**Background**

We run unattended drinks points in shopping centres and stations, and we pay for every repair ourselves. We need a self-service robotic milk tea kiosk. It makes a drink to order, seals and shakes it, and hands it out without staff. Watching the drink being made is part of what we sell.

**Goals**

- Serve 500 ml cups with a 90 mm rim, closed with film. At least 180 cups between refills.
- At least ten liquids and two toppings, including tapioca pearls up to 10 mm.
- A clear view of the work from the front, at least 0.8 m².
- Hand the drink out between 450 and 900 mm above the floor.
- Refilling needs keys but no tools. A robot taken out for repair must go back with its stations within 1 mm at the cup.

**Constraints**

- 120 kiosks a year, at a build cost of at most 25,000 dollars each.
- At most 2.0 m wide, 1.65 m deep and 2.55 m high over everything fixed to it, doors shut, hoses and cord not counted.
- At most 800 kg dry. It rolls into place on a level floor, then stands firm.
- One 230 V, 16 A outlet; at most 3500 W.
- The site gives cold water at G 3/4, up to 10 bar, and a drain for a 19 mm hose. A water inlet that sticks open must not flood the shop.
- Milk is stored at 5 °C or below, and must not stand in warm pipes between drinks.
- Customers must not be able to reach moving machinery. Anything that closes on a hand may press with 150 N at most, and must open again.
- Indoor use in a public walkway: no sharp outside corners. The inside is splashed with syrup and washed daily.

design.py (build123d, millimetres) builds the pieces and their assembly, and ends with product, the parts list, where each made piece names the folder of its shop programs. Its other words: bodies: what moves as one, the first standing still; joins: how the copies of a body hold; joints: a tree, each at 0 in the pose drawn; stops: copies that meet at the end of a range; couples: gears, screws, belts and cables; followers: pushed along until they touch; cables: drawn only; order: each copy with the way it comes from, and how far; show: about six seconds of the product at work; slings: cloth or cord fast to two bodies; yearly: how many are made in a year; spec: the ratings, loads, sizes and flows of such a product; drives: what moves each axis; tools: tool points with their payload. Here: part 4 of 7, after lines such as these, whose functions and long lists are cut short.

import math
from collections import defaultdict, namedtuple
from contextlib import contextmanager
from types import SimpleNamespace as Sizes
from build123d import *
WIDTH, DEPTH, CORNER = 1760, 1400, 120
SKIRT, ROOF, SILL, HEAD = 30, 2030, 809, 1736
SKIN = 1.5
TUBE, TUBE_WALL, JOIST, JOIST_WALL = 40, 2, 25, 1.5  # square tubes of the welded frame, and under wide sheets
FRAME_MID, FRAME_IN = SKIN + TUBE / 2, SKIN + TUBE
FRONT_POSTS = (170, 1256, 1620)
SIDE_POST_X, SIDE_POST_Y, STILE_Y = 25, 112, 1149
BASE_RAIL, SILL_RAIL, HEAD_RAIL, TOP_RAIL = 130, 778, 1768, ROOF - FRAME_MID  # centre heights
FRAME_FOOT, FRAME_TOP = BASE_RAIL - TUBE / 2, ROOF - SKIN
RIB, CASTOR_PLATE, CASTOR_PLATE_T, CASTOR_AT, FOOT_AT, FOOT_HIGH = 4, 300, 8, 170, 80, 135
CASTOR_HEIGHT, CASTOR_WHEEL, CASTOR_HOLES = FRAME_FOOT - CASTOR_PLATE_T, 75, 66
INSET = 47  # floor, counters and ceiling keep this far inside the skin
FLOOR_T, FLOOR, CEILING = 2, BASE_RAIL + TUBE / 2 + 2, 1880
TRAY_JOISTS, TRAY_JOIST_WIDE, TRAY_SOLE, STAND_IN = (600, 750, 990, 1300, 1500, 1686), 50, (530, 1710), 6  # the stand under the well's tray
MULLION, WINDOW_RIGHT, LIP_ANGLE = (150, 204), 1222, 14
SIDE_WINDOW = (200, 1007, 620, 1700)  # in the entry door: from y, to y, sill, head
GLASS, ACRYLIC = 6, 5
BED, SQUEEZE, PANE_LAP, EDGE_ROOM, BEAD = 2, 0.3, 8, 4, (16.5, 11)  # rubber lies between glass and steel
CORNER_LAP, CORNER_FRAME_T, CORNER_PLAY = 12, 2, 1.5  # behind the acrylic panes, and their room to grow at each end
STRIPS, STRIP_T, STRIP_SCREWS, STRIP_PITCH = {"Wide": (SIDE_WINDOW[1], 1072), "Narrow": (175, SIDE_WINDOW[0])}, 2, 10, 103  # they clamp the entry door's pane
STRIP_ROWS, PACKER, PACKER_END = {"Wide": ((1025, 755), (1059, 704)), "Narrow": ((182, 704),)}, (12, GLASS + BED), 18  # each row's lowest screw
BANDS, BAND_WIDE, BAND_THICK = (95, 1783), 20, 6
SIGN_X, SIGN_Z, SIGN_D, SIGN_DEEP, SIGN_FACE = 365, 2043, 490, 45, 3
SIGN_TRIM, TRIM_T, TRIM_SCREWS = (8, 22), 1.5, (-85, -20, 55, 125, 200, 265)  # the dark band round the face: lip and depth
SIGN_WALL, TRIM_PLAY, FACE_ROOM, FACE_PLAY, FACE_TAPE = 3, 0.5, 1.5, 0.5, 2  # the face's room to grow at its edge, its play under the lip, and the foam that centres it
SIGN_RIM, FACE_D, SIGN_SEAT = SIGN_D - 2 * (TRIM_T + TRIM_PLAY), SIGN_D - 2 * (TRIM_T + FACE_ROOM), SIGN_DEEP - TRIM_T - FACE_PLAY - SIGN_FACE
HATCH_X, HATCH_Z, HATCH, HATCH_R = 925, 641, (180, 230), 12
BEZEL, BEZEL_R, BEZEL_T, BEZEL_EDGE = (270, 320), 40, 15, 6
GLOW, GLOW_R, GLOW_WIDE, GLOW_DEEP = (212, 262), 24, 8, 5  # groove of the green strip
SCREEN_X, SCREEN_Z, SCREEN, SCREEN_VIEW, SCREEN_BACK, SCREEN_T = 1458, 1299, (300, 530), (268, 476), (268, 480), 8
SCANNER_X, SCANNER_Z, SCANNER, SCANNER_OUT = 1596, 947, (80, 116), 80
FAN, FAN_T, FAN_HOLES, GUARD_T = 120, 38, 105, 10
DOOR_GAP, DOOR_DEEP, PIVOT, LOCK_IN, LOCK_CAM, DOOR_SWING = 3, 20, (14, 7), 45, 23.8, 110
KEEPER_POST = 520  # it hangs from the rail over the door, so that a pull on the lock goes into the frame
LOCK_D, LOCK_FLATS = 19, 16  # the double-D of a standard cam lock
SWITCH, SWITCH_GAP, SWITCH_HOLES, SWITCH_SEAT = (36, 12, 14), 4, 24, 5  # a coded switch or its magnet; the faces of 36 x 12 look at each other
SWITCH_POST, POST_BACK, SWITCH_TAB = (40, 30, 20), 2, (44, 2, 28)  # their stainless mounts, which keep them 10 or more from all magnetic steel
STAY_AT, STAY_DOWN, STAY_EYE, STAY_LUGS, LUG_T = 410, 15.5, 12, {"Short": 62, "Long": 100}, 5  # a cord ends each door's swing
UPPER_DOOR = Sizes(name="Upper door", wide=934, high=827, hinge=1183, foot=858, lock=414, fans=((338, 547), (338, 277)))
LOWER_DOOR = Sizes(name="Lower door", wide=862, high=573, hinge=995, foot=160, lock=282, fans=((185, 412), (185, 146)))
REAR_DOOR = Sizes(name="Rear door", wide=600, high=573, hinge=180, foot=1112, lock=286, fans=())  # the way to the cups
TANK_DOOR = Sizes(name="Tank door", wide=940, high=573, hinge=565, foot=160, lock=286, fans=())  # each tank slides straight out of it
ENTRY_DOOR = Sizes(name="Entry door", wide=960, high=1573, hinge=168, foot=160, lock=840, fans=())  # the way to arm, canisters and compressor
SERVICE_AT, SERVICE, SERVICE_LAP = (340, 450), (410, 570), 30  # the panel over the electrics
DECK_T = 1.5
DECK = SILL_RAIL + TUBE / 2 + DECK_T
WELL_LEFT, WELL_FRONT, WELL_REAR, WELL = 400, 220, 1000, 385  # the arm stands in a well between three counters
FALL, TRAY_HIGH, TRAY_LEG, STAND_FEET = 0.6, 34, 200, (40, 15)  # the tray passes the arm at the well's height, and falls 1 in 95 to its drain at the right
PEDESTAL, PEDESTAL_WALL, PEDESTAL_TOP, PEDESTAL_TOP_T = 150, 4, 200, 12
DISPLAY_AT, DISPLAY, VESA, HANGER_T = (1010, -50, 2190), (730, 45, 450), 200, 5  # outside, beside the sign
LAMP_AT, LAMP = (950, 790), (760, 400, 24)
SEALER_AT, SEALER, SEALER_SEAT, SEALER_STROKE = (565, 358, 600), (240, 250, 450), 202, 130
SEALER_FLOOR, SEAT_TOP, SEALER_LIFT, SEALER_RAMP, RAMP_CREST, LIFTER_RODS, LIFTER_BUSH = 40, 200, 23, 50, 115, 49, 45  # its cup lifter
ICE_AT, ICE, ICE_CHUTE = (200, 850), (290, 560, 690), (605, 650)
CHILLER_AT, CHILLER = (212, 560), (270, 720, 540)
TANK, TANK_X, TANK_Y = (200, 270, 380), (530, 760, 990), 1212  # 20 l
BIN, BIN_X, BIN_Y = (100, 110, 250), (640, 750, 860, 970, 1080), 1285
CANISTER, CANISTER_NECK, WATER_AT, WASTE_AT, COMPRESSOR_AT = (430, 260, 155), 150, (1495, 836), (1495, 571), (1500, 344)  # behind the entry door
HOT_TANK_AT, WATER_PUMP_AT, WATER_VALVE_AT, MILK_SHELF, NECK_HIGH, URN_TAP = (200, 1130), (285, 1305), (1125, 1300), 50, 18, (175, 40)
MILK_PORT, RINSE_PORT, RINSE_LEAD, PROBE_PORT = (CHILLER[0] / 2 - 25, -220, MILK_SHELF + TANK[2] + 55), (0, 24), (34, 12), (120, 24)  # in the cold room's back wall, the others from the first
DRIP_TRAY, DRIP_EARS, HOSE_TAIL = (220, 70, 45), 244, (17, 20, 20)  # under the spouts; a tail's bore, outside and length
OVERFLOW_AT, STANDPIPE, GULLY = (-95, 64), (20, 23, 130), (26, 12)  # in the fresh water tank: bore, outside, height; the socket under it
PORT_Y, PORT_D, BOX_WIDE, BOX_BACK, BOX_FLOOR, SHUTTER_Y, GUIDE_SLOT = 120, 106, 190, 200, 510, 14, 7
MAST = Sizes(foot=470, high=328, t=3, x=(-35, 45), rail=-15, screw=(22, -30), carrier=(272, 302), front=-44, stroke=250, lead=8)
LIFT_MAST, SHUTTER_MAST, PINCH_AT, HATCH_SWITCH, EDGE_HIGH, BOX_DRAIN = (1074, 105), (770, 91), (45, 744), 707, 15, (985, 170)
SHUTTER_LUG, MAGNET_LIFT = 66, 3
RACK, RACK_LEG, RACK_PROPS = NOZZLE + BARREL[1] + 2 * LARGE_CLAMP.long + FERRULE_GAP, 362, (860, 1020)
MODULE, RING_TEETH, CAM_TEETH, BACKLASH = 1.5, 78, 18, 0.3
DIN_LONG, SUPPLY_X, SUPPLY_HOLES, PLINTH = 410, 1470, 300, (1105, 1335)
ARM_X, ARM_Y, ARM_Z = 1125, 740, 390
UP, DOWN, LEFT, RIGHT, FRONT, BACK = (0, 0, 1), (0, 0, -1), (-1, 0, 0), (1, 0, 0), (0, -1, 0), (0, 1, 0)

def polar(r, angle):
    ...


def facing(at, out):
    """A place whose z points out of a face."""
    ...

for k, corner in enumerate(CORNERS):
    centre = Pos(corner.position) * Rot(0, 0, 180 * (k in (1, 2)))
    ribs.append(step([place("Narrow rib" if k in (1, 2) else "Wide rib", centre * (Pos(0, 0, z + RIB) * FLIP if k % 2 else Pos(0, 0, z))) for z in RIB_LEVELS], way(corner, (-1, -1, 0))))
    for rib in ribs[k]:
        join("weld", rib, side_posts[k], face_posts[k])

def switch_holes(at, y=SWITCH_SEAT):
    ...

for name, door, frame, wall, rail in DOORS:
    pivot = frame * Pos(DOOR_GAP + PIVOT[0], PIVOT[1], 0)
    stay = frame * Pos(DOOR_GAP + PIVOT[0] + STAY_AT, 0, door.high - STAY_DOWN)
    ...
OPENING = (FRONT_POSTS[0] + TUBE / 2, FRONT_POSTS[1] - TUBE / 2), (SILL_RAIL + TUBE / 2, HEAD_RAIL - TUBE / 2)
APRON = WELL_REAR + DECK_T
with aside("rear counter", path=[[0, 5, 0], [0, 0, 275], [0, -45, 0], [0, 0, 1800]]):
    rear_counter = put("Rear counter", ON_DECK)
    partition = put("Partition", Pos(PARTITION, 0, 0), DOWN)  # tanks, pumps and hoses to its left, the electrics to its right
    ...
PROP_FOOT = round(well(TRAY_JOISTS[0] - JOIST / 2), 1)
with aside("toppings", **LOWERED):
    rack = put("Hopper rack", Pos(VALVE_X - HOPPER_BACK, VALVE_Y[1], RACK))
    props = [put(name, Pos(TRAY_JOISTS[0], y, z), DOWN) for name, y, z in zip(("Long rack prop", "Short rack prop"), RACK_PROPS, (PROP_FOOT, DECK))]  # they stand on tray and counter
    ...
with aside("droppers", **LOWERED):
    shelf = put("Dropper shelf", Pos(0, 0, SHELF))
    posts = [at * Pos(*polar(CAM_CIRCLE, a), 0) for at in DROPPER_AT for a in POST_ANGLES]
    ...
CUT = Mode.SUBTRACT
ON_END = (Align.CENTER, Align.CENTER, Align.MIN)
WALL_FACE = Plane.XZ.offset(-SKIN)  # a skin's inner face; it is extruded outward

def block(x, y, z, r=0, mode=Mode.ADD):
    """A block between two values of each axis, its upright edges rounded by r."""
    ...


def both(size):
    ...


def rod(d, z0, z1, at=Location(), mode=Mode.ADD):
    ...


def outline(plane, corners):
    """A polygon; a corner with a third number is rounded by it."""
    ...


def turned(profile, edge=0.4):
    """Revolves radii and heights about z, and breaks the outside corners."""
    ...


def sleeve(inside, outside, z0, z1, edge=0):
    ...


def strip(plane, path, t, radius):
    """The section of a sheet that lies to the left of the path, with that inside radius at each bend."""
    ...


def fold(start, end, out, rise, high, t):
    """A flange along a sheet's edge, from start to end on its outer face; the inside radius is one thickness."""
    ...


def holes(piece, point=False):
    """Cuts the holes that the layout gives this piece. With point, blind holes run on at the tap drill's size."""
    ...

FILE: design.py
def gear_teeth(z, teeth):
    """An involute spur gear of 20 degrees with a tooth on +x."""
    pitch_r = MODULE * teeth / 2
    base, tip, root = pitch_r * math.cos(math.radians(20)), pitch_r + MODULE, pitch_r - 1.25 * MODULE
    roll = lambda r: math.tan(a := math.acos(min(base / r, 1))) - a
    half = lambda r: math.degrees((math.pi * MODULE - BACKLASH) / 4 / pitch_r + roll(pitch_r) - roll(r))
    flank = (root, pitch_r - 0.2 * MODULE, tip)
    with BuildSketch(Plane.XY.offset(z)) as wheel:
        with BuildLine():
            for k in range(teeth):
                up, down = ([polar(r, 360 * k / teeth + side * half(r)) for r in flank] for side in (-1, 1))
                ThreePointArc(*up)
                RadiusArc(up[-1], down[-1], -tip)
                ThreePointArc(*down[::-1])
                RadiusArc(down[0], polar(root, 360 * (k + 1) / teeth - half(root)), -root)
        make_face()
    return wheel.sketch


# ================================================================ Frame
def tube(piece, long, size=TUBE, wall=TUBE_WALL, wide=None):
    with BuildPart() as part:
        with BuildSketch():
            RectangleRounded(wide or size, size, 2 * wall)
            RectangleRounded((wide or size) - 2 * wall, size - 2 * wall, wall, mode=CUT)
        extrude(amount=long)
        holes(piece)
    return part.part


FRONT_SPAN, COLUMN_SPAN, REAR_SPAN = (FRONT_POSTS[b] - FRONT_POSTS[a] - TUBE for a, b in ((0, 1), (1, 2), (0, 2)))
SIDE_SPAN, CROSS_SPAN = DEPTH - 2 * SIDE_POST_Y - TUBE, DEPTH - 2 * FRAME_IN


def make_post():
    return tube("Post", FRAME_TOP - FRAME_FOOT)


def make_window_post():
    return tube("Window post", FRAME_TOP - FRAME_FOOT)


def make_partition_post():
    return tube("Partition post", SILL_RAIL - BASE_RAIL - TUBE)


def make_front_rail():
    return tube("Front rail", FRONT_SPAN)


def make_front_sill_rail():
    return tube("Front sill rail", FRONT_SPAN)


def make_front_head_rail():
    return tube("Front head rail", FRONT_SPAN)


def make_front_top_rail():
    return tube("Front top rail", FRONT_SPAN)


def make_column_rail():
    return tube("Column rail", COLUMN_SPAN)


def make_column_top_rail():
    return tube("Column top rail", COLUMN_SPAN)


def make_rear_rail():
    return tube("Rear rail", REAR_SPAN)


def make_rear_sill_rail():
    return tube("Rear sill rail", REAR_SPAN)


def make_rear_top_rail():
    return tube("Rear top rail", REAR_SPAN)


def make_side_rail():
    return tube("Side rail", SIDE_SPAN)


def make_left_sill_rail():
    return tube("Left sill rail", SIDE_SPAN)


def make_side_top_rail():
    return tube("Side top rail", SIDE_SPAN)


def make_stile():
    return tube("Stile", TOP_RAIL - BASE_RAIL - TUBE)


def make_door_head():
    return tube("Door head", STILE_Y - SIDE_POST_Y - TUBE)


def make_bearer():
    return tube("Bearer", CROSS_SPAN)


def make_counter_rail():
    return tube("Counter rail", CROSS_SPAN)


def make_keeper_post():
    return tube("Keeper post", KEEPER_POST)


def make_ceiling_joist():
    return tube("Ceiling joist", CROSS_SPAN - 10, JOIST, JOIST_WALL)


def make_roof_joist():
    return tube("Roof joist", CROSS_SPAN - 6, JOIST, JOIST_WALL)


def make_tray_joist():
    return tube("Tray joist", WELL_REAR - WELL_FRONT - 2 * STAND_IN, JOIST, wide=TRAY_JOIST_WIDE)


def make_tray_leg():
    return tube("Tray leg", TRAY_LEG, JOIST, JOIST_WALL)


def make_tray_sole():
    return tube("Tray sole", TRAY_SOLE[1] - TRAY_SOLE[0], JOIST, JOIST_WALL)


def make_plinth():
    return tube("Plinth", PLINTH[1] - PLINTH[0], JOIST, JOIST_WALL)


def make_drain_spigot():
    return tube("Drain spigot", JOIST, JOIST, JOIST_WALL)


def make_long_rack_prop():
    return tube("Long rack prop", RACK - PROP_FOOT, JOIST, JOIST_WALL)


def make_short_rack_prop():
    return tube("Short rack prop", RACK - DECK, JOIST, JOIST_WALL)


def make_pedestal():
    return tube("Pedestal", ARM_Z - PEDESTAL_TOP_T - FLOOR + FLOOR_T, PEDESTAL, PEDESTAL_WALL)


def make_pedestal_plate():
    with BuildPart() as part:
        block(both(PEDESTAL_TOP), both(PEDESTAL_TOP), (0, PEDESTAL_TOP_T), 10)
        holes("Pedestal plate")
    return part.part


def make_castor_plate():
    near, far = SKIN - CORNER, CASTOR_PLATE - CORNER
    with BuildPart() as part:
        extrude(outline(Plane.XY, [(near, near, CORNER - SKIN), (far, near, 5), (far, far, 20), (near, far, 5)]), CASTOR_PLATE_T)
        holes("Castor plate")
    return part.part


def make_keeper():
    with BuildPart() as part:
        block((-22, 0), (0, 3), both(40))
    return part.part


def make_stay_eye():
    top = STAY_DOWN - DOOR_GAP - SKIN
    with BuildPart() as part:
        extrude(outline(Plane.YZ, [(SKIN, -8), (DOOR_DEEP, -8, 5), (DOOR_DEEP, top), (SKIN + 2, top), (SKIN, top - 2)]), 1.5, both=True)
        rod(6, -2, 2, Pos(0, STAY_EYE) * Rot(0, 90, 0), CUT)
    return part.part


def stay_lug(long):
    """It hangs from the rail over the door."""
    with BuildPart() as part:
        extrude(outline(Plane.XZ.offset(-FRAME_IN), [(-20, -9, 6), (20, -9, 6), (20, long), (-20, long)]), LUG_T, BACK)
        rod(6, FRAME_IN, FRAME_IN + LUG_T, Rot(-90, 0, 0), CUT)
    return part.part


def make_short_stay_lug():
    return stay_lug(STAY_LUGS["Short"])


def make_long_stay_lug():
    return stay_lug(STAY_LUGS["Long"])


def stay(slack):
    """A cord tied to the door's eye and to the lug."""
    loops = (STAY_EYE, -5.5, 4.9, Rot(90, 0, 0)), (FRAME_IN + LUG_T / 2, -6, 5.9, Rot(0, 90, 0))
    near, far = (Vector(0, y, -11) for y, *_ in loops)
    bight = Vector(slack) * STAY_AT * math.sin(math.radians(DOOR_SWING / 2))
    with BuildPart() as part:
        with BuildLine() as path:
            FilletPolyline(near, near + bight, far + bight, far, radius=14)
        with BuildSketch(Plane(near, z_dir=slack)) as cord:
            Circle(1.7)
        sweep(cord.sketch, path.wire())
        for y, z, r, turn in loops:
            with Locations(Pos(0, y, z) * turn):
                Torus(r, 2)
        if slack == LEFT:
            start, hinge = (near + far) / 2 + bight, Vector(11.5 - STAY_AT, STAY_EYE, -5)
            rod(2, 0, (hinge - start).length, facing(start, hinge - start))  # the elastic, hooked on the upper hinge
    return part.part


def make_door_stay():
    return stay(DOWN)


def make_entry_door_stay():
    return stay(LEFT)


def rib(tail):
    """Carries a corner skin between two posts."""
    outer, end = CORNER - SKIN, SIDE_POST_Y - TUBE / 2 - CORNER
    with BuildPart() as part:
        with BuildSketch():
            Circle(outer)
            Circle(outer - TUBE, mode=CUT)
            with Locations((0, end)):
                Rectangle(CORNER, CORNER, align=Align.MAX, mode=Mode.INTERSECT)
            if tail:
                with Locations((0, -outer)):
                    Rectangle(tail, TUBE, align=Align.MIN)
        extrude(amount=RIB)
    return part.part


def make_wide_rib():
    return rib(FRONT_POSTS[0] - TUBE / 2 - CORNER)


def make_narrow_rib():
    return rib(0)


def make_left_floor():
    r = CORNER - INSET
    with BuildPart() as part:
        extrude(outline(Plane.XY, [(INSET, INSET, r), (WIDTH / 2, INSET), (WIDTH / 2, DEPTH - INSET), (INSET, DEPTH - INSET, r)]), FLOOR_T)
        holes("Left floor")
    return part.part


def make_right_floor():
    r = CORNER - INSET
    with BuildPart() as part:
        extrude(outline(Plane.XY, [(WIDTH / 2, INSET), (WIDTH - INSET, INSET, r), (WIDTH - INSET, DEPTH - INSET, r), (WIDTH / 2, DEPTH - INSET)]), FLOOR_T)
        with Locations((ARM_X, ARM_Y)):
            Box(PEDESTAL + 2, PEDESTAL + 2, 3 * FLOOR_T, mode=CUT)
        holes("Right floor")
    return part.part


# ================================================================ Skins
def panel(piece, x, z, *openings):
    """A flat skin; an opening is its left edge, foot, width, height and corner radius."""
    with BuildPart() as part:
        with BuildSketch(WALL_FACE):
            with Locations((x[0], z[0])):
                Rectangle(x[1] - x[0], z[1] - z[0], align=Align.MIN)
            for left, foot, wide, high, r in openings:
                with Locations((left, foot)):
                    RectangleRounded(wide, high, r, align=Align.MIN, mode=CUT)
        extrude(amount=SKIN)
        holes(piece)
    return part.part


def about(x, z, size, more, r):
    return x - size[0] / 2 - more, z - size[1] / 2 - more, size[0] + 2 * more, size[1] + 2 * more, r


def doorway(door, left):
    return left, door.foot, door.wide, door.high, 1.5


def curved(z, t=SKIN, start=0, end=90, tail=0, r=CORNER, lap=0):
    """A sheet rolled to the cabin's corner, between two angles from the side wall, with a flat tail along the front. With a lap, it is a frame of that width."""
    inset = math.degrees(lap / (r - t / 2))
    sheet, window = (z, start, end, tail, Mode.ADD), ((z[0] + lap, z[1] - lap), start + inset, end if tail else end - inset, tail and tail - lap, CUT)
    with BuildPart() as part:
        for (low, high), first, last, flat, mode in [sheet, window] if lap else [sheet]:
            with BuildSketch(Plane.XY.offset(low)):
                Circle(r)
                Circle(r - t, mode=CUT)
                Polygon((0, 0), *[polar(2 * r, 180 + a) for a in (first, (first + last) / 2, last)], align=None, mode=Mode.INTERSECT)
                if flat:
                    with Locations((0, -r)):
                        Rectangle(flat, t, align=Align.MIN)
            extrude(amount=high - low, mode=mode)
    return part.part


ALONG_FRONT, ALONG_SIDE, WALLS, HEADER = (CORNER, WIDTH - CORNER), (CORNER, DEPTH - CORNER), (SKIRT, HEAD), (HEAD, ROOF)
FRONT_PANE = (OPENING[0][0] + EDGE_ROOM, OPENING[0][1] - EDGE_ROOM), (SKIN + BED, SKIN + BED + GLASS), (OPENING[1][0] + BED, OPENING[1][1] - EDGE_ROOM)
# Corner panes and their frames: first angle, last angle, flat tail
PANE_ENDS, CORNER_FRAME_R = (SILL + CORNER_PLAY, HEAD - CORNER_PLAY), CORNER - ACRYLIC - BED
POST_ANGLE = math.degrees(math.asin((CORNER - SIDE_POST_Y + TUBE / 2) / (CORNER_FRAME_R - CORNER_FRAME_T)))
LEFT_PANE, RIGHT_PANE = (LIP_ANGLE + 0.5, 90, MULLION[0] - CORNER - 0.5), (0.5, 89.5 - LIP_ANGLE, 0)
LEFT_FRAME, RIGHT_FRAME = (POST_ANGLE, 90, MULLION[0] - CORNER), (0, 90 - POST_ANGLE, 0)


def make_lower_front():
    return panel("Lower front", ALONG_FRONT, (SKIRT, SILL), about(HATCH_X, HATCH_Z, HATCH, 2, HATCH_R + 2))


def make_screen_column():
    return panel("Screen column", (WINDOW_RIGHT, WIDTH - CORNER), (SILL, HEAD), about(SCREEN_X, SCREEN_Z, SCREEN_BACK, 1, 2))


def make_mullion():
    return panel("Mullion", MULLION, (SILL, HEAD))


def make_left_wall():
    return panel("Left wall", ALONG_SIDE, WALLS, *[doorway(door, DEPTH - door.hinge) for door in (UPPER_DOOR, LOWER_DOOR)])


def make_right_wall():
    return panel("Right wall", ALONG_SIDE, WALLS, (ENTRY_DOOR.hinge, ENTRY_DOOR.foot, ENTRY_DOOR.wide, HEAD, 1.5))


def make_rear_right_wall():
    return panel("Rear right wall", (CORNER, WIDTH / 2), WALLS, *[doorway(door, door.hinge) for door in (REAR_DOOR, TANK_DOOR)], about(*SERVICE_AT, SERVICE, -SERVICE_LAP, 8))


def make_rear_left_wall():
    return panel("Rear left wall", (WIDTH / 2, WIDTH - CORNER), WALLS, doorway(TANK_DOOR, TANK_DOOR.hinge))


def make_front_header():
    return panel("Front header", ALONG_FRONT, HEADER)


def make_rear_header():
    return panel("Rear header", ALONG_FRONT, HEADER)


def make_side_header():
    return panel("Side header", ALONG_SIDE, HEADER)


def make_lower_corner():
    return curved((0, SILL - SKIRT))


def make_rear_corner():
    return curved((0, HEAD - SKIRT))


def make_header_corner():
    return curved((0, ROOF - HEAD))


def make_corner_lip():
    return curved((0, HEAD - SILL), end=LIP_ANGLE)


def make_left_corner_pane():
    return curved(PANE_ENDS, ACRYLIC, *LEFT_PANE)


def make_right_corner_pane():
    return curved(PANE_ENDS, ACRYLIC, *RIGHT_PANE)


def make_left_corner_tape():
    return curved(PANE_ENDS, BED, *LEFT_PANE, CORNER - ACRYLIC, CORNER_LAP - 2)


def make_right_corner_tape():
    return curved(PANE_ENDS, BED, *RIGHT_PANE, CORNER - ACRYLIC, CORNER_LAP - 2)


def make_left_corner_frame():
    return curved((SILL, HEAD), CORNER_FRAME_T, *LEFT_FRAME, CORNER_FRAME_R, CORNER_LAP)


def make_right_corner_frame():
    return curved((SILL, HEAD), CORNER_FRAME_T, *RIGHT_FRAME, CORNER_FRAME_R, CORNER_LAP)


def wider(span, by):
    return span[0] - by, span[1] + by


def make_front_pane():
    with BuildPart() as part:
        block(*FRONT_PANE)
    return part.part


def make_glazing_channel():
    x, y, z = FRONT_PANE
    with BuildPart() as part:
        block(wider(x, BED), wider(y, BED + SQUEEZE), wider(z, BED))
        block(x, y, z, mode=CUT)
        block(wider(x, -PANE_LAP), wider(y, 2 * BED), wider(z, -PANE_LAP), mode=CUT)
    return part.part


def make_glazing_block():
    with BuildPart() as part:
        block((0, GLASS + 2 * BED), both(60), (0, EDGE_ROOM - BED))
    return part.part


def glazing_bead(piece, long):
    face = SKIN + GLASS + 2 * BED
    with BuildPart() as part:
        extrude(strip(Plane.YZ, [(face, BEAD[1]), (face, 0), (face + BEAD[0], 0)], SKIN, SKIN), long / 2, both=True)
        holes(piece)
    return part.part


def make_long_bead():
    return glazing_bead("Long bead", FRONT_SPAN - 4)


def make_short_bead():
    return glazing_bead("Short bead", HEAD_RAIL - SILL_RAIL - TUBE - 2 * BEAD[1] - 4)


def make_side_pane():
    with BuildPart() as part:
        block(wider(SIDE_WINDOW[:2], PANE_LAP), (SKIN, SKIN + GLASS), wider(SIDE_WINDOW[2:], PANE_LAP))
    return part.part


def make_pane_rubber():
    with BuildPart() as part:
        block((0, PANE_LAP), (0, BED + SQUEEZE), SIDE_WINDOW[2:])
    return part.part


def make_strip_packer():
    with BuildPart() as part:
        block(both(PACKER[0]), (0, PACKER[1]), wider((0, STRIP_PITCH * (STRIP_SCREWS - 1)), PACKER_END))
        holes("Strip packer")
    return part.part


def clamp_strip(size):
    with BuildPart() as part:
        block(STRIPS[size], (SKIN + PACKER[1], SKIN + PACKER[1] + STRIP_T), SIDE_WINDOW[2:])
        holes(size + " clamp strip")
    return part.part


def make_wide_clamp_strip():
    return clamp_strip("Wide")


def make_narrow_clamp_strip():
    return clamp_strip("Narrow")


def make_service_panel():
    with BuildPart() as part:
        with BuildSketch():
            RectangleRounded(*SERVICE, 6)
            with GridLocations(110, 24, 3, 8):
                SlotOverall(90, 8, mode=CUT)  # air for the electrics
        extrude(amount=SKIN)
        holes("Service panel")
    return part.part


def make_roof():
    edge, seam = SKIN + 0.2, WIDTH / 2 - 0.1 - 2 * SKIN
    with BuildPart() as part:
        extrude(outline(Plane.XY, [(edge, edge, CORNER - edge), (seam, edge), (seam, DEPTH - edge), (edge, DEPTH - edge, CORNER - edge)]), SKIN)
        fold((seam, INSET, SKIN), (seam, DEPTH - INSET, SKIN), RIGHT, DOWN, 25, SKIN)
        holes("Roof")
    return part.part


def ceiling_half(piece, wall, seam):
    near, r, inward = FRAME_IN + 2 * SKIN, CORNER - INSET, math.copysign(1, seam - wall)
    with BuildPart() as part:
        extrude(outline(Plane.XY, [(wall, near, r), (seam, near), (seam, DEPTH - near), (wall, DEPTH - near, r)]), SKIN, UP)
        for y, out in ((near, FRONT), (DEPTH - near, BACK)):
            fold((wall + inward * (r + 5), y, 0), (seam, y, 0), out, UP, FRAME_TOP - CEILING - 4, SKIN)
        holes(piece)
    return part.part


def door_leaf(door):
    """A pan; its flanges leave room for the pivots at the hinged corners."""
    edge = DOOR_GAP + 2 * SKIN
    right, top = door.wide - edge, door.high - edge
    with BuildPart() as part:
        block((edge, right), (0, SKIN), (edge, top))
        for x, out in ((edge, LEFT), (right, RIGHT)):
            fold((x, 0, edge + 0.5), (x, 0, top - 0.5), out, BACK, DOOR_DEEP, SKIN)
        for z, out in ((edge, DOWN), (top, UP)):
            fold((edge + 26, 0, z), (right - 0.5, 0, z), out, BACK, DOOR_DEEP, SKIN)
        with BuildSketch(WALL_FACE) as lock:
            with Locations((door.wide - LOCK_IN, door.lock)):
                Circle(LOCK_D / 2 + 0.1)
                Rectangle(LOCK_FLATS + 0.2, 2 * LOCK_D, mode=Mode.INTERSECT)
        extrude(lock.sketch, SKIN, mode=CUT)
        if door is ENTRY_DOOR:
            left, right, sill, head = SIDE_WINDOW
            with BuildSketch(WALL_FACE) as window:
                with Locations((left - door.hinge, sill - door.foot)):
                    RectangleRounded(right - left, head - sill, 6, align=Align.MIN)
            extrude(window.sketch, SKIN, mode=CUT)
        holes(door.name)
    return part.part


def make_left_ceiling():
    return ceiling_half("Left ceiling", INSET, WIDTH / 2 - 0.5)


def make_right_ceiling():
    return ceiling_half("Right ceiling", WIDTH - INSET, WIDTH / 2 + 0.5)


def make_upper_door():
    return door_leaf(UPPER_DOOR)


def make_lower_door():
    return door_leaf(LOWER_DOOR)


def make_rear_door():
    return door_leaf(REAR_DOOR)


def make_tank_door():
    return door_leaf(TANK_DOOR)


def make_entry_door():
    return door_leaf(ENTRY_DOOR)


def make_pivot_hinge_pin():
    with BuildPart() as part:
        block(both(22), (SKIN - PIVOT[1], 14.5), (-13, -0.5))
        rod(6, -0.5, 15)
    return part.part


def make_pivot_hinge_socket():
    with BuildPart() as part:
        block(both(22), (SKIN - PIVOT[1], 11), (-0.5, 22))
        rod(6.1, -0.5, 22, mode=CUT)
    return part.part


def make_cam_lock_barrel():
    with BuildPart() as part:
        turned([(6.1, -16), (9.5, -16), (9.5, 0), (11.5, 0), (11.5, 2), (9.5, 4), (7.1, 4), (7.1, 1), (6.1, 1)], 0)
        for side in (-1, 1):
            block(sorted((side * LOCK_FLATS / 2, side * LOCK_D)), both(LOCK_D), (-16, 0), mode=CUT)
    return part.part

def make_cam_lock_plug():
    with BuildPart() as part:
        turned([(0, -LOCK_CAM), (7, -LOCK_CAM), (7, -16.1), (6, -16.1), (6, 1.1), (7, 1.1), (7, 4), (0, 4)], 0)
        block(both(5), both(5), (-LOCK_CAM - 1.8, -LOCK_CAM))
        rod(4, -LOCK_CAM - 1.8, -LOCK_CAM + 1, mode=CUT)
        block(both(1.6), both(8), (-6, 4), mode=CUT)  # keyway
        holes("Cam lock plug")
    return part.part


def make_cam_lock_nut():
    with BuildPart() as part:
        with BuildSketch(Plane.XY.offset(-SKIN)):
            RegularPolygon(11, 6, major_radius=False)
            Circle(9.5, mode=CUT)
        extrude(amount=-4)
    return part.part


def make_lock_cam():
    with BuildPart() as part:
        block((-9, 36), both(18), (-LOCK_CAM - 2, -LOCK_CAM), 8)
        block(both(5.1), both(5.1), (-30, -20), mode=CUT)
        holes("Lock cam")
    return part.part


def make_fan():
    with BuildPart() as part:
        block(both(FAN), both(FAN), (-FAN_T, 0), 6)
        rod(FAN - 4, -FAN_T, 0, mode=CUT)
        rod(46, -FAN_T, -3)
        with Locations((0, 0, 1.5 - FAN_T)):
            with PolarLocations(40, 4, 45):
                Box(38, 5, 3)
        with Locations(*[Rot(0, 0, 360 * k / 7) * Pos(37, 0, -18) * Rot(35, 0, 0) for k in range(7)]):
            Box(34, 26, 1.5)
        holes("Fan")
    return part.part


def make_fan_guard():
    with BuildPart() as part:
        block(both(FAN + 4), both(FAN + 4), (0, 3), 6)
        with BuildSketch():
            RegularPolygon(FAN / 2 + 2, 8, major_radius=False, rotation=22.5)
        extrude(amount=GUARD_T)
        rod(FAN - 6, 0, GUARD_T, mode=CUT)
        with BuildSketch(Plane.XY.offset(GUARD_T)):
            for r in range(50, 12, -8):
                Circle(r)
                Circle(r - 3, mode=CUT)
            Circle(11)
            with PolarLocations(32, 8, 22.5):
                Rectangle(54, 3)
        extrude(amount=-3)
        holes("Fan guard")
    return part.part


def switch_case(piece):
    """It is screwed on by its side; its working face is z = 0."""
    with BuildPart() as part:
        block(both(SWITCH[0]), (0, SWITCH[1]), (0, SWITCH[2]), 1)
        for at in switch_holes(Location()):
            rod(7, 0, SWITCH[1], at, CUT)
        holes(piece)
    return part.part


def make_door_switch():
    return switch_case("Door switch")


def make_door_magnet():
    return switch_case("Door magnet")


def make_switch_post():
    long, deep, high = SWITCH_POST
    return tube("Switch post", long, deep, JOIST_WALL, high)


def make_switch_tab():
    with BuildPart() as part:
        block(both(SWITCH_TAB[0]), (-SWITCH_TAB[1], 0), (0, SWITCH_TAB[2]))
        holes("Switch tab")
    return part.part


def make_castor_fork():
    axle = Pos(-22, 0, CASTOR_WHEEL / 2 - CASTOR_HEIGHT) * Rot(90, 0, 0)
    with BuildPart() as part:
        block(both(90), both(90), (-3, 0), 8)
        rod(60, -24, -3)
        for y in (-18, 21):
            extrude(outline(Plane.XZ.offset(-y), [(-21, -20), (-38, -76, 6), (-12, -78, 6), (21, -20)]), 3, FRONT)
        rod(10, -21, 21, axle)
        holes("Castor fork")
    return part.part


def make_castor_wheel():
    axle = Pos(-22, 0, CASTOR_WHEEL / 2 - CASTOR_HEIGHT) * Rot(90, 0, 0)
    with BuildPart() as part:
        rod(CASTOR_WHEEL, -16, 16, axle)
        fillet(part.edges().filter_by(GeomType.CIRCLE), 4)
        rod(24, -18, 18, axle)
        rod(10, -18, 18, axle, CUT)
    return part.part


def make_levelling_foot():
    with BuildPart() as part:
        turned([(0, 0), (30, 0), (30, 5), (12, 10), (6, 10), (6, FOOT_HIGH), (0, FOOT_HIGH)])
        with BuildSketch(Plane.XY.offset(10)):
            RegularPolygon(9, 6, major_radius=False)
        extrude(amount=10)
    return part.part


def make_weld_nut_m12():
    return nut(12)


def make_light_band():
    with BuildPart() as part:
        block(both(WIDTH + 2 * BAND_THICK), both(DEPTH + 2 * BAND_THICK), both(BAND_WIDE), CORNER + BAND_THICK)
        fillet(part.edges().filter_by(Plane.XY), 4)
        block(both(WIDTH), both(DEPTH), both(BAND_WIDE), CORNER, CUT)
    return part.part


def make_hatch_bezel():
    with BuildPart() as part:
        block(both(BEZEL[0]), both(BEZEL[1]), (0, BEZEL_T), BEZEL_R)
        block(both(HATCH[0]), both(HATCH[1]), (0, BEZEL_T), HATCH_R, CUT)
        fillet(part.edges().group_by(Axis.Z)[-1], BEZEL_EDGE)
        with BuildSketch():
            RectangleRounded(GLOW[0] + GLOW_WIDE, GLOW[1] + GLOW_WIDE, GLOW_R + GLOW_WIDE / 2)
            RectangleRounded(GLOW[0] - GLOW_WIDE, GLOW[1] - GLOW_WIDE, GLOW_R - GLOW_WIDE / 2, mode=CUT)
        extrude(amount=GLOW_DEEP, mode=CUT)
        holes("Hatch bezel")
    return part.part


def make_hatch_light():
    with BuildPart() as part:
        block(both(GLOW[0] + 6), both(GLOW[1] + 6), (1, GLOW_DEEP), GLOW_R + 3)
        block(both(GLOW[0] - 6), both(GLOW[1] - 6), (1, GLOW_DEEP), GLOW_R - 3, CUT)
    return part.part


def make_touch_screen():
    with BuildPart() as part:
        block(both(SCREEN[0]), both(SCREEN[1]), (0, SCREEN_T), 5)
        chamfer(part.edges().group_by(Axis.Z)[-1], 1.5)
        block(both(SCREEN_BACK[0]), both(SCREEN_BACK[1]), (-52, 0), 4)
        block(both(SCREEN_VIEW[0] + 2.4), both(SCREEN_VIEW[1] + 2.4), (SCREEN_T - 2, SCREEN_T), mode=CUT)
        holes("Touch screen")
    return part.part


def make_touch_screen_glass():
    with BuildPart() as part:
        block(both(SCREEN_VIEW[0]), both(SCREEN_VIEW[1]), (SCREEN_T - 2, SCREEN_T))
    return part.part


SCANNER_FACE = Plane((0, 0, SCANNER_OUT - 16), x_dir=RIGHT, z_dir=(0, -32, SCANNER[1]))


def make_scanner():
    low, high = both(SCANNER[1])
    with BuildPart() as part:
        extrude(outline(Plane.YZ, [(low, 0), (high, 0), (high, SCANNER_OUT, 10), (low, SCANNER_OUT - 32, 10)]), SCANNER[0] / 2, both=True)
        fillet([e for e in part.edges().filter_by(Plane.YZ) if e.center().Z > 1], 6)
        with BuildSketch(SCANNER_FACE):
            RectangleRounded(60, 88, 10)
        extrude(amount=-3, mode=CUT)
        with BuildSketch(SCANNER_FACE):  # the gap round the window
            RectangleRounded(64, 92, 12)
        extrude(amount=-1.5, mode=CUT)
        joint = section(part.part, SCANNER_FACE.offset(-13), mode=Mode.PRIVATE)
        extrude(offset(joint, 1, mode=Mode.PRIVATE) - offset(joint, -1, mode=Mode.PRIVATE), 1, mode=CUT)  # the seam of its front cover
        holes("Scanner")
    return part.part


def make_scanner_window():
    with BuildPart() as part:
        with BuildSketch(SCANNER_FACE):
            RectangleRounded(60, 88, 10)
        extrude(amount=-3)
    return part.part


def make_sign_back():
    with BuildPart() as part:
        rod(SIGN_RIM - 2 * SIGN_WALL - 0.2, 0, SKIN)
        holes("Sign back")
    return part.part


def make_sign_rim():
    with BuildPart() as part:
        sleeve(SIGN_RIM - 2 * SIGN_WALL, SIGN_RIM, 0, SIGN_SEAT)
        holes("Sign rim")
    return part.part


def make_sign_face():
    with BuildPart() as part:
        rod(FACE_D, 0, SIGN_FACE)
    return part.part


def make_sign_tape():
    with BuildPart() as part:
        sleeve(FACE_D, FACE_D + 2 * FACE_TAPE, 0, SIGN_FACE)
    return part.part


def make_sign_trim():
    (lip, deep), r, under = SIGN_TRIM, SIGN_D / 2, SIGN_DEEP - TRIM_T
    with BuildPart() as part:
        turned([(r - TRIM_T, SIGN_DEEP - deep), (r, SIGN_DEEP - deep), (r, SIGN_DEEP), (r - lip, SIGN_DEEP), (r - lip, under), (r - TRIM_T, under)], 0)
        holes("Sign trim")
    return part.part


def make_sign_light():
    with BuildPart() as part:
        rod(220, 0, 2)
        with Locations((0, 0, 2)):
            with PolarLocations(80, 12):
                Cylinder(8, 6, align=ON_END)
    return part.part


def make_ceiling_lamp():
    with BuildPart() as part:
        block(both(LAMP[0]), both(LAMP[1]), (-LAMP[2], 0), 70)
        fillet(part.edges().group_by(Axis.Z)[0], 10)
        holes("Ceiling lamp")
    return part.part


def make_display():
    with BuildPart() as part:
        block(both(DISPLAY[0]), (0, 18), both(DISPLAY[2]), 2)
        block(both(520), (18, DISPLAY[1]), both(320), 8)
        block(both(DISPLAY[0] - 27.6), (0, 2), both(DISPLAY[2] - 33.6), mode=CUT)
        holes("Display")
    return part.part


def make_display_glass():
    with BuildPart() as part:
        block(both(DISPLAY[0] - 30), (0, 2), both(DISPLAY[2] - 36))
    return part.part


def make_display_frame():
    """Stuck on the display's border, it keeps people off the square corners."""
    with BuildPart() as part:
        block(both(DISPLAY[0] + 30), both(DISPLAY[2] + 30), (0, 8), 20)
        block(both(DISPLAY[0] - 20), both(DISPLAY[2] - 20), (0, 8), 6, CUT)
        fillet(part.edges().group_by(Axis.Z)[-1], 3)
    return part.part


def make_display_hanger():
    with BuildPart() as part:
        block(both(44), (0, HANGER_T), (TOP_RAIL - TUBE / 2 - DISPLAY_AT[2], VESA / 2 + 20))
        holes("Display hanger")
    return part.part


# ================================================================ Counters, lift and shutter
BOX_FRONT, BOX_HIGH, BOX_LIP = SHUTTER_Y + 4 - BOX_BACK, DECK - DECK_T - BOX_FLOOR, 10
UNDER_SILL = (BOX_FRONT, INSET - BOX_BACK), (SILL_RAIL - TUBE / 2 - 2 - BOX_FLOOR, BOX_HIGH)


def make_left_counter():
    edge, r, rear, tab = WELL_LEFT - 2 * DECK_T, CORNER - INSET, DEPTH - INSET, CORNER + 20
    with BuildPart() as part:
        extrude(outline(Plane.XY, [(INSET, INSET, r), (edge, INSET), (edge, rear), (INSET, rear, r), (INSET, DEPTH - tab), (9, DEPTH - tab), (9, tab), (INSET, tab)]), DECK_T, UP)
        fold((edge, INSET, DECK_T), (edge, rear, DECK_T), RIGHT, DOWN, DECK - FLOOR, DECK_T)
        holes("Left counter")
    return part.part


def make_ledge():
    edge, left, right = WELL_FRONT - 2 * DECK_T, WELL_LEFT + 2, WIDTH - INSET
    with BuildPart() as part:
        extrude(outline(Plane.XY, [(left, 29), (WINDOW_RIGHT, 29), (WINDOW_RIGHT, INSET), (right, INSET, CORNER - INSET), (right, edge), (left, edge)]), DECK_T, UP)
        fold((left, edge, DECK_T), (right, edge, DECK_T), BACK, DOWN, DECK - FLOOR, DECK_T)
        holes("Ledge")
    return part.part


def make_rear_counter():
    edge, left, right, tab = WELL_REAR + 2 * DECK_T, WELL_LEFT + 2, WIDTH - INSET, FRONT_POSTS[2] - 30
    with BuildPart() as part:
        extrude(outline(Plane.XY, [(left, edge), (right, edge), (right, DEPTH - INSET, CORNER - INSET), (tab, DEPTH - INSET), (tab, DEPTH - 9), (left, DEPTH - 9)]), DECK_T, UP)
        fold((left, edge, DECK_T), (right, edge, DECK_T), FRONT, DOWN, DECK - FLOOR, DECK_T)
        holes("Rear counter")
    return part.part


def make_partition():
    rear, top = DEPTH - INSET, DECK - DECK_T
    with BuildPart() as part:
        extrude(outline(Plane.YZ, [(APRON, FLOOR), (rear, FLOOR), (rear, top), (APRON, top, 2)]), DECK_T, RIGHT)
        holes("Partition")
    return part.part


def make_partition_sealant():
    """Along the floor and up the post."""
    with BuildPart() as part:
        block((-6, 0), (APRON, DEPTH - INSET), (FLOOR, FLOOR + 6))
        block((-6, DECK_T), (DEPTH - INSET, DEPTH - FRAME_IN), (FLOOR, DECK - DECK_T))
    return part.part


def make_well_tray():
    left, right, front, rear = WELL_LEFT, WIDTH - INSET, WELL_FRONT + 2 * DECK_T, WELL_REAR - 2 * DECK_T
    with BuildPart() as part:
        block((left, right), (front, rear), (0, DECK_T))
        for y, out in ((front, FRONT), (rear, BACK)):
            fold((left, y, 0), (right, y, 0), out, UP, TRAY_HIGH, DECK_T)
        with BuildSketch():
            with Locations((ARM_X, ARM_Y)):
                RectangleRounded(PEDESTAL_TOP + 4, PEDESTAL_TOP + 4, 12)
        extrude(amount=DECK_T, mode=CUT)
        holes("Well tray")
    return part.part


def make_tray_end():
    front, rear, top = WELL_FRONT + DECK_T, WELL_REAR - DECK_T, TRAY_HIGH - DECK_T
    with BuildPart() as part:
        extrude(outline(Plane.YZ, [(front, 0, DECK_T), (rear, 0, DECK_T), (rear, top), (front, top)]), DECK_T, RIGHT)
        holes("Tray end")
    return part.part


def make_pedestal_sealant():
    with BuildPart() as part:
        for more, z in ((4, (-DECK_T, 0)), (10, (0, 3)), (8, (-DECK_T - 2, -DECK_T))):
            block(both(PEDESTAL_TOP + more), both(PEDESTAL_TOP + more), z, 10 + more / 2)
        block(both(PEDESTAL_TOP), both(PEDESTAL_TOP), (-5, 5), 10, CUT)
    return part.part


def make_pickup_box():
    with BuildPart() as part:
        extrude(strip(Plane.XY, [(-BOX_WIDE / 2, BOX_FRONT), (-BOX_WIDE / 2, 0), (BOX_WIDE / 2, 0)], DECK_T, DECK_T), BOX_HIGH, UP)
        block(both(WIDTH), *UNDER_SILL, mode=CUT)
        holes("Pickup box")
    return part.part


def make_pickup_side():
    lift = PORT_Y - BOX_BACK
    with BuildPart() as part:
        block((BOX_WIDE / 2, BOX_WIDE / 2 + DECK_T), (BOX_FRONT, DECK_T), (0, BOX_HIGH))
        block(both(WIDTH), *UNDER_SILL, mode=CUT)
        block((0, BOX_WIDE), (lift - 17, lift + 17), (BOX_LIP, BOX_HIGH - 14), mode=CUT)  # the paddle's way
        holes("Pickup side")
    return part.part


def make_pickup_floor():
    """Welded between the walls, it makes a pan."""
    side, front = BOX_WIDE / 2, BOX_FRONT + 2 * DECK_T
    with BuildPart() as part:
        extrude(outline(Plane.XY, [(-side, front), (side, front), (side, 0), (-side, 0, DECK_T)]), DECK_T, UP)
        fold((-side, front, 0), (side, front, 0), FRONT, UP, BOX_LIP, DECK_T)
        holes("Pickup floor")
    return part.part


def make_drain_nipple():
    return ring("Drain nipple", 6, 8, 0, 20)


def make_mast():
    with BuildPart() as part:
        extrude(strip(Plane.YZ.offset(MAST.x[0]), [(36, MAST.high), (0, MAST.high), (0, MAST.t), (-56, MAST.t)], MAST.t, MAST.t), MAST.x[1] - MAST.x[0], RIGHT)
        holes("Mast")
    return part.part


def make_guide_rail():
    top = sum(MAST.carrier) / 2 + 21
    low = top - 42 - MAST.stroke
    with BuildPart() as part:
        block((MAST.rail - 7.5, MAST.rail + 7.5), (-10, 0), (low - 6, top + 6))
        block((MAST.rail - 9, MAST.rail + 9), (-9, -7), (low - 6, top + 6))
        for z in (low - 6, top):
            block((MAST.rail - 10, MAST.rail + 10), (-14, -2), (z, z + 6))
        holes("Guide rail")
    return part.part


def make_guide_carriage():
    along = [sum(MAST.carrier) / 2 + z for z in both(42)]
    with BuildPart() as part:
        block((MAST.rail - 16, MAST.rail + 16), (-16, -4), along)
        block((MAST.rail - 7.55, MAST.rail + 7.55), (-10.05, 0), along, mode=CUT)
        block((MAST.rail - 9.05, MAST.rail + 9.05), (-9.05, -6.95), along, mode=CUT)
        holes("Guide carriage")
    return part.part


def make_carrier():
    with BuildPart() as part:
        block((MAST.rail - 18, MAST.screw[0] + 16), (MAST.front, -16), MAST.carrier, 3)
        holes("Carrier", point=True)
    return part.part


def make_lead_screw_motor():
    with BuildPart() as part:
        block(both(42), both(42), (-40, 0), 5)
        rod(22, 0, 2)
        rod(8.1, -30, 2, mode=CUT)
        rod(20.2, -26, -8, mode=CUT)
        holes("Lead screw motor")
    return part.part


def make_lead_screw():
    with BuildPart() as part:
        rod(8, -29.9, MAST.carrier[1] - 2)  # its thread
        rod(20, -25.9, -8.1)
    return part.part


def make_lead_screw_nut():
    z = MAST.carrier[0]
    with BuildPart() as part:
        turned([(4.05, z - 3.5), (11, z - 3.5), (11, z), (5.1, z), (5.1, z + 11), (4.05, z + 11)], 0)
        holes("Lead screw nut")
    return part.part


def make_lift_paddle():
    reach = LIFT_MAST[0] - HATCH_X
    with BuildPart() as part:
        block(both(30), (-reach, -16.5), (0, 3), 3)
        rod(PORT_D - 6, 0, 3, Pos(0, -reach))
        holes("Lift paddle")
    return part.part


def make_shutter():
    side, top, lug = HATCH[0] / 2 + 12, SILL_RAIL - TUBE / 2 - 1 - HATCH_Z, SHUTTER_MAST[0] + MAST.rail - 12 - HATCH_X
    with BuildPart() as part:
        extrude(outline(Plane.XZ, [(-side, -top - 9, 3), (side, -top - 9, 3), (side, top, 3), (lug, top, 3), (lug, top - SHUTTER_LUG, 3), (-side, top - SHUTTER_LUG, 6)]), 2, BACK)
        block(both(BOX_WIDE + 1), (0, 2), (top - EDGE_HIGH, top), mode=CUT)  # for the sensing edge
        holes("Shutter")
    return part.part


def make_sensing_edge():
    """A hollow rubber profile with two contact strips; it switches after 2 and gives 8 more."""
    with BuildPart() as part:
        extrude(outline(Plane.YZ, [(-6, -4), (3.5, -4), (3.5, EDGE_HIGH, 4), (-6, EDGE_HIGH, 4)]), BOX_WIDE / 2, both=True)
        block(both(BOX_WIDE), (0, 2), (-4, 0), mode=CUT)
    return part.part


def make_shutter_guide():
    along = (HATCH_Z - HATCH[1] / 2 - MAST.stroke + 90, SILL_RAIL - TUBE / 2 - 1)
    with BuildPart() as part:
        block((0, 15), (-6, 26), along)
        block((0, GUIDE_SLOT), (-0.5, 2.5), along, mode=CUT)
        holes("Shutter guide")
    return part.part


def make_cup_sensor():
    with BuildPart() as part:
        block(both(34), both(12), (0, 14), 2)
        rod(7, 13, 14, mode=CUT)
        holes("Cup sensor")
    return part.part


def make_limit_sensor():
    with BuildPart() as part:
        block(both(34), both(12), (0, 15), 2)
        holes("Limit sensor")
    return part.part


def make_tube_sensor():
    with BuildPart() as part:
        block(both(14), both(11), (-10, 3))
        rod(8, -6, 6, Rot(90, 0, 0), CUT)
    return part.part


def footed(wide, deep, high, r):
    """A cabinet with a fixing lug at front and rear."""
    block(both(wide), both(deep), (0, high), r)
    block(both(wide - 30), both(deep + 60), (0, 3), 5)


def vessel(size, wall, neck, at, cap=True):
    """A blow-moulded tank."""
    top = size[2] + NECK_HIGH
    block(both(size[0]), both(size[1]), (0, size[2]), 20)
    block(both(size[0] - 2 * wall), both(size[1] - 2 * wall), (wall, size[2] - wall), 20 - wall, CUT)
    rod(neck, size[2] - wall, top, at)
    if cap:
        rod(neck + 5, top - 14, top + 2, at)
        rod(10.5, top, top + 2, at, CUT)
    rod(neck - 2 * wall, size[2] - 2 * wall, top, at, CUT)


def louvres(x, y, z, count):
    for k in range(count):
        block(x, y, (z + 22 * k, z + 22 * k + 8), mode=CUT)


def make_chiller():
    with BuildPart() as part:
        footed(*CHILLER, 6)
        block((-CHILLER[0] / 2, CHILLER[0] / 2 - 25), (-320, 20), (MILK_SHELF, CHILLER[2] - 30), mode=CUT)
        louvres((-CHILLER[0] / 2, 6 - CHILLER[0] / 2), (90, 320), 80, 18)
        holes("Chiller")
    return part.part


def make_chiller_door():
    with BuildPart() as part:
        block((-CHILLER[0] / 2 - 25, -CHILLER[0] / 2), (-350, 50), (MILK_SHELF - 25, CHILLER[2] - 5), 4)
    return part.part


def make_rinse_valve():
    """Milk comes in at the front and rinse water at the back, beside the outlet; without current the milk's way is open."""
    with BuildPart() as part:
        block((-30, 63), (-14, RINSE_PORT[1] + 14), (0, 3), 5)
        block(both(28), (-12, RINSE_PORT[1] + 12), (3, 34), 4)
        rod(26, 14, 48, Pos(0, RINSE_LEAD[1], 15) * Rot(0, 90, 0))
        rod(8, -15, 49)
        rod(8, -15, 0, Pos(*RINSE_PORT))
        holes("Rinse valve")
    return part.part


def make_milk_probe():
    with BuildPart() as part:
        rod(6, -25, 35)
        rod(20, 0, 2)
    return part.part


def make_hot_tank():
    with BuildPart() as part:
        turned([(0, 3), (120, 3), (120, 440), (90, 460), (0, 460)])
        block(both(250), both(250), (0, 3), 10)
        holes("Hot tank")
    return part.part


def make_water_pump():
    with BuildPart() as part:
        block(both(90), both(90), (0, 3), 8)
        block(both(60), both(50), (3, 20))
        rod(52, -70, 30, Pos(0, 0, 40) * Rot(0, 90, 0))
        block((25, 65), both(56), (12, 72), 6)
        for x in (35, 55):
            rod(8, 72, 90, Pos(x, -14 if x == 55 else 14))
        rod(8, 72, 90, Pos(55, 14))
        holes("Water pump")
    return part.part


def make_compressor():
    with BuildPart() as part:
        block(both(360), both(180), (0, 3), 10)
        with GridLocations(160, 100, 2, 2):
            Cylinder(15, 13, align=ON_END)  # rubber mounts
        block(both(200), both(140), (13, 40))
        rod(116, -150, 150, Pos(0, -22, 80) * Rot(0, 90, 0))
        rod(96, -110, 110, Pos(0, 25, 150) * Rot(0, 90, 0))
        block(both(60), (10, 70), (40, 120))
        holes("Compressor")
    return part.part


def make_water_valve():
    with BuildPart() as part:
        block(both(60), both(80), (0, 3), 6)
        rod(26.4, -20, 0)  # G 3/4
        block(both(32), both(44), (3, 38), 8)
        rod(26, 38, 70, Pos(0, 8))
        rod(8, 38, 55, Pos(0, -14))
        holes("Water valve")
    return part.part


def make_canister():
    with BuildPart() as part:
        vessel(CANISTER, 2, 70, Pos(CANISTER_NECK, 0), cap=False)
    return part.part


def make_fresh_water_tank():
    """The standpipe's foot dips into the floor's gully, and lifts out of it with the tank."""
    inside, outside, high = STANDPIPE
    with BuildPart() as part:
        vessel(CANISTER, 2, 70, Pos(CANISTER_NECK, 0), cap=False)
        rod(outside, -8, high, Pos(*OVERFLOW_AT))
        rod(inside, -8, high, Pos(*OVERFLOW_AT), CUT)
    return part.part


def make_floor_gully():
    (mouth, deep), (inside, outside, tail) = GULLY, HOSE_TAIL
    with BuildPart() as part:
        turned([(mouth / 2, 0), (mouth / 2 + 2, 0), (mouth / 2 + 2, deep), (outside / 2, deep + 6), (outside / 2, deep + 6 + tail), (inside / 2, deep + 6 + tail), (inside / 2, deep + 5), (mouth / 2, deep - 1)], 0)
    return part.part


def make_suction_lance():
    """Its head takes the filler and two suction hoses; the filler ends above the neck's rim."""
    foot = 8 - CANISTER[2] - NECK_HIGH
    with BuildPart() as part:
        turned([(0, foot), (10, foot), (10, -8), (32.5, -8), (32.5, 0), (38, 0), (38, 3), (0, 3)])
        block((-28, 20), both(52), (3, 15), 2)
        for z in (foot + 15, -75):
            rod(36, z, z + 18)  # the floats; the upper one shuts the valve below the overflow
    return part.part


def make_float_switch():
    """A ring on the neck, open for the drains."""
    with BuildPart() as part:
        turned([(30, -8), (32.5, -8), (32.5, 0), (38, 0), (38, 3), (30, 3)])
        block(both(12), (14, 36), (0, 14), 2)
        rod(6, -70, 0, Pos(0, 20))
        rod(20, -66, -48, Pos(0, 20))
    return part.part


def make_tank():
    with BuildPart() as part:
        vessel(TANK, 2, 70, Pos(0, -70))
    return part.part


def make_syrup_bin():
    with BuildPart() as part:
        vessel(BIN, 1.5, 36, Pos(0, 0))
    return part.part


def make_48_v_supply():
    with BuildPart() as part:
        block(both(280), both(127), (0, 41), 2)
        block(both(320), both(127), (0, 3), 2)
        holes("48 V supply")
    return part.part


def make_24_v_supply():
    with BuildPart() as part:
        block(both(280), both(90), (0, 41), 2)
        block(both(320), both(90), (0, 3), 2)
        holes("24 V supply")
    return part.part


def make_mains_gland():
    with BuildPart() as part:
        turned([(5, -10), (10, -10), (10, 0), (13, 0), (13, 20), (9, 26), (5, 26)], 0)
    return part.part


def make_gland_nut():
    with BuildPart() as part:
        with BuildSketch():
            RegularPolygon(13, 6, major_radius=False)
            Circle(10, mode=CUT)
        extrude(amount=-6)
    return part.part


def make_gland_weld_nut():
    return make_gland_nut()


def make_stop_button():
    with BuildPart() as part:
        turned([(0, -42), (10, -42), (10, -14), (11, -14), (11, 0), (15, 0), (15, 10), (9, 10), (9, 18), (20, 18), (20, 25), (12, 31), (0, 32)], 0)
    return part.part


def make_stop_button_nut():
    with BuildPart() as part:
        sleeve(22, 29, -6, 0)
    return part.part


def make_reset_button():
    with BuildPart() as part:
        turned([(0, -42), (10, -42), (10, -14), (11, -14), (11, 0), (15, 0), (15, 10), (11, 10), (11, 9), (0, 9)], 0)
    return part.part


def make_dosing_pump():
    with BuildPart() as part:
        block(both(58), both(92), (0, 14), 6)
        rod(42, 14, 36)
        rod(58, 36, 66)
        for x in (-16, 16):
            rod(8, -42, 42, Pos(x, 0, 52) * Rot(90, 0, 0))
        holes("Dosing pump")
    return part.part


def make_button_panel():
    with BuildPart() as part:
        block(both(132), both(132), (0, 2), 4)
        block(both(104), both(104), (2, 9), 4)
        holes("Button panel")
    return part.part


def make_button_caps():
    with BuildPart() as part:
        with Locations((0, 0, 9)):
            with GridLocations(26, 26, 4, 4):
                Cylinder(7, 5, align=ON_END)
        with Locations((0, 0, 9)):
            with GridLocations(26, 0, 4, 1):
                Box(1, 78, 0.5, align=ON_END)
            Box(78, 1, 0.5, align=ON_END)
    return part.part


def make_ice_maker():
    with BuildPart() as part:
        footed(*ICE, 8)
        louvres((-ICE[0] / 2, 5 - ICE[0] / 2), (-150, 150), 300, 16)
        for z in (375, 402, 429):
            button = Pos(110, -ICE[1] / 2, z) * Rot(90, 0, 0)
            rod(20, 0, 5, button)
            rod(13, 3.5, 5, button, CUT)  # each key lies sunk in its ring
        chute, (near, far) = Plane.XZ.offset(ICE_AT[1] - ICE_CHUTE[1]), wider([ICE_CHUTE[0] - ICE_AT[0]] * 2, 25)
        extrude(outline(chute, [(ICE[0] / 2 - 5, 400), (ICE[0] / 2 - 5, 330), (near, 215), (near, 190), (far, 190), (far, 250)]), 25, both=True)
        holes("Ice maker")
    return part.part


def make_sealer():
    (left, right), (back, front), high = both(SEALER[0]), both(SEALER[1]), SEALER[2]
    desk, crest = Plane((0, front - 20, high - 65), x_dir=LEFT, z_dir=(0, 130, 40)), SEALER_FLOOR + SEALER_LIFT
    with BuildPart() as part:
        extrude(outline(Plane.YZ, [(back, 0), (front, 0), (front, high - 130), (front - 40, high, 10), (back, high, 25)]), right, both=True)
        block(both(130), (-60, front), (SEALER_FLOOR, SEAT_TOP + 15), mode=CUT)
        extrude(outline(Plane.YZ, [(RAMP_CREST - SEALER_RAMP, SEALER_FLOOR), (front, SEALER_FLOOR), (front, crest), (RAMP_CREST, crest)]), 8, both=True)
        for side in (-1, 1):
            block(sorted((55 * side, 66 * side)), (-60, front), (SEAT_TOP - 20, SEAT_TOP - 10.1))  # the tray's runners
            block((62 * side - 12, 62 * side + 12), (40, 50), (high - 5, 562))
            rod(12, -50, 70, Pos(62 * side, 0, 550) * Rot(90, 0, 0))
            louvres(sorted((right * side, (right - 3) * side)), (-70, 30), 280, 6)
        block(both(130), (80, 90), (SEAT_TOP + 3, SEAT_TOP + 15))
        block(both(150), (front, front + 3), (SEAT_TOP + 16, SEAT_TOP + 40))  # the safety bar
        with BuildSketch(desk):  # the control panel, with its display and keys
            RectangleRounded(190, 90, 6)
            with Locations((0, 18)):
                Rectangle(110, 30, mode=CUT)
            with Locations((0, -22)):
                with GridLocations(28, 0, 6, 1):
                    Circle(8, mode=CUT)
        extrude(amount=-2, mode=CUT)
        holes("Sealer")
    return part.part
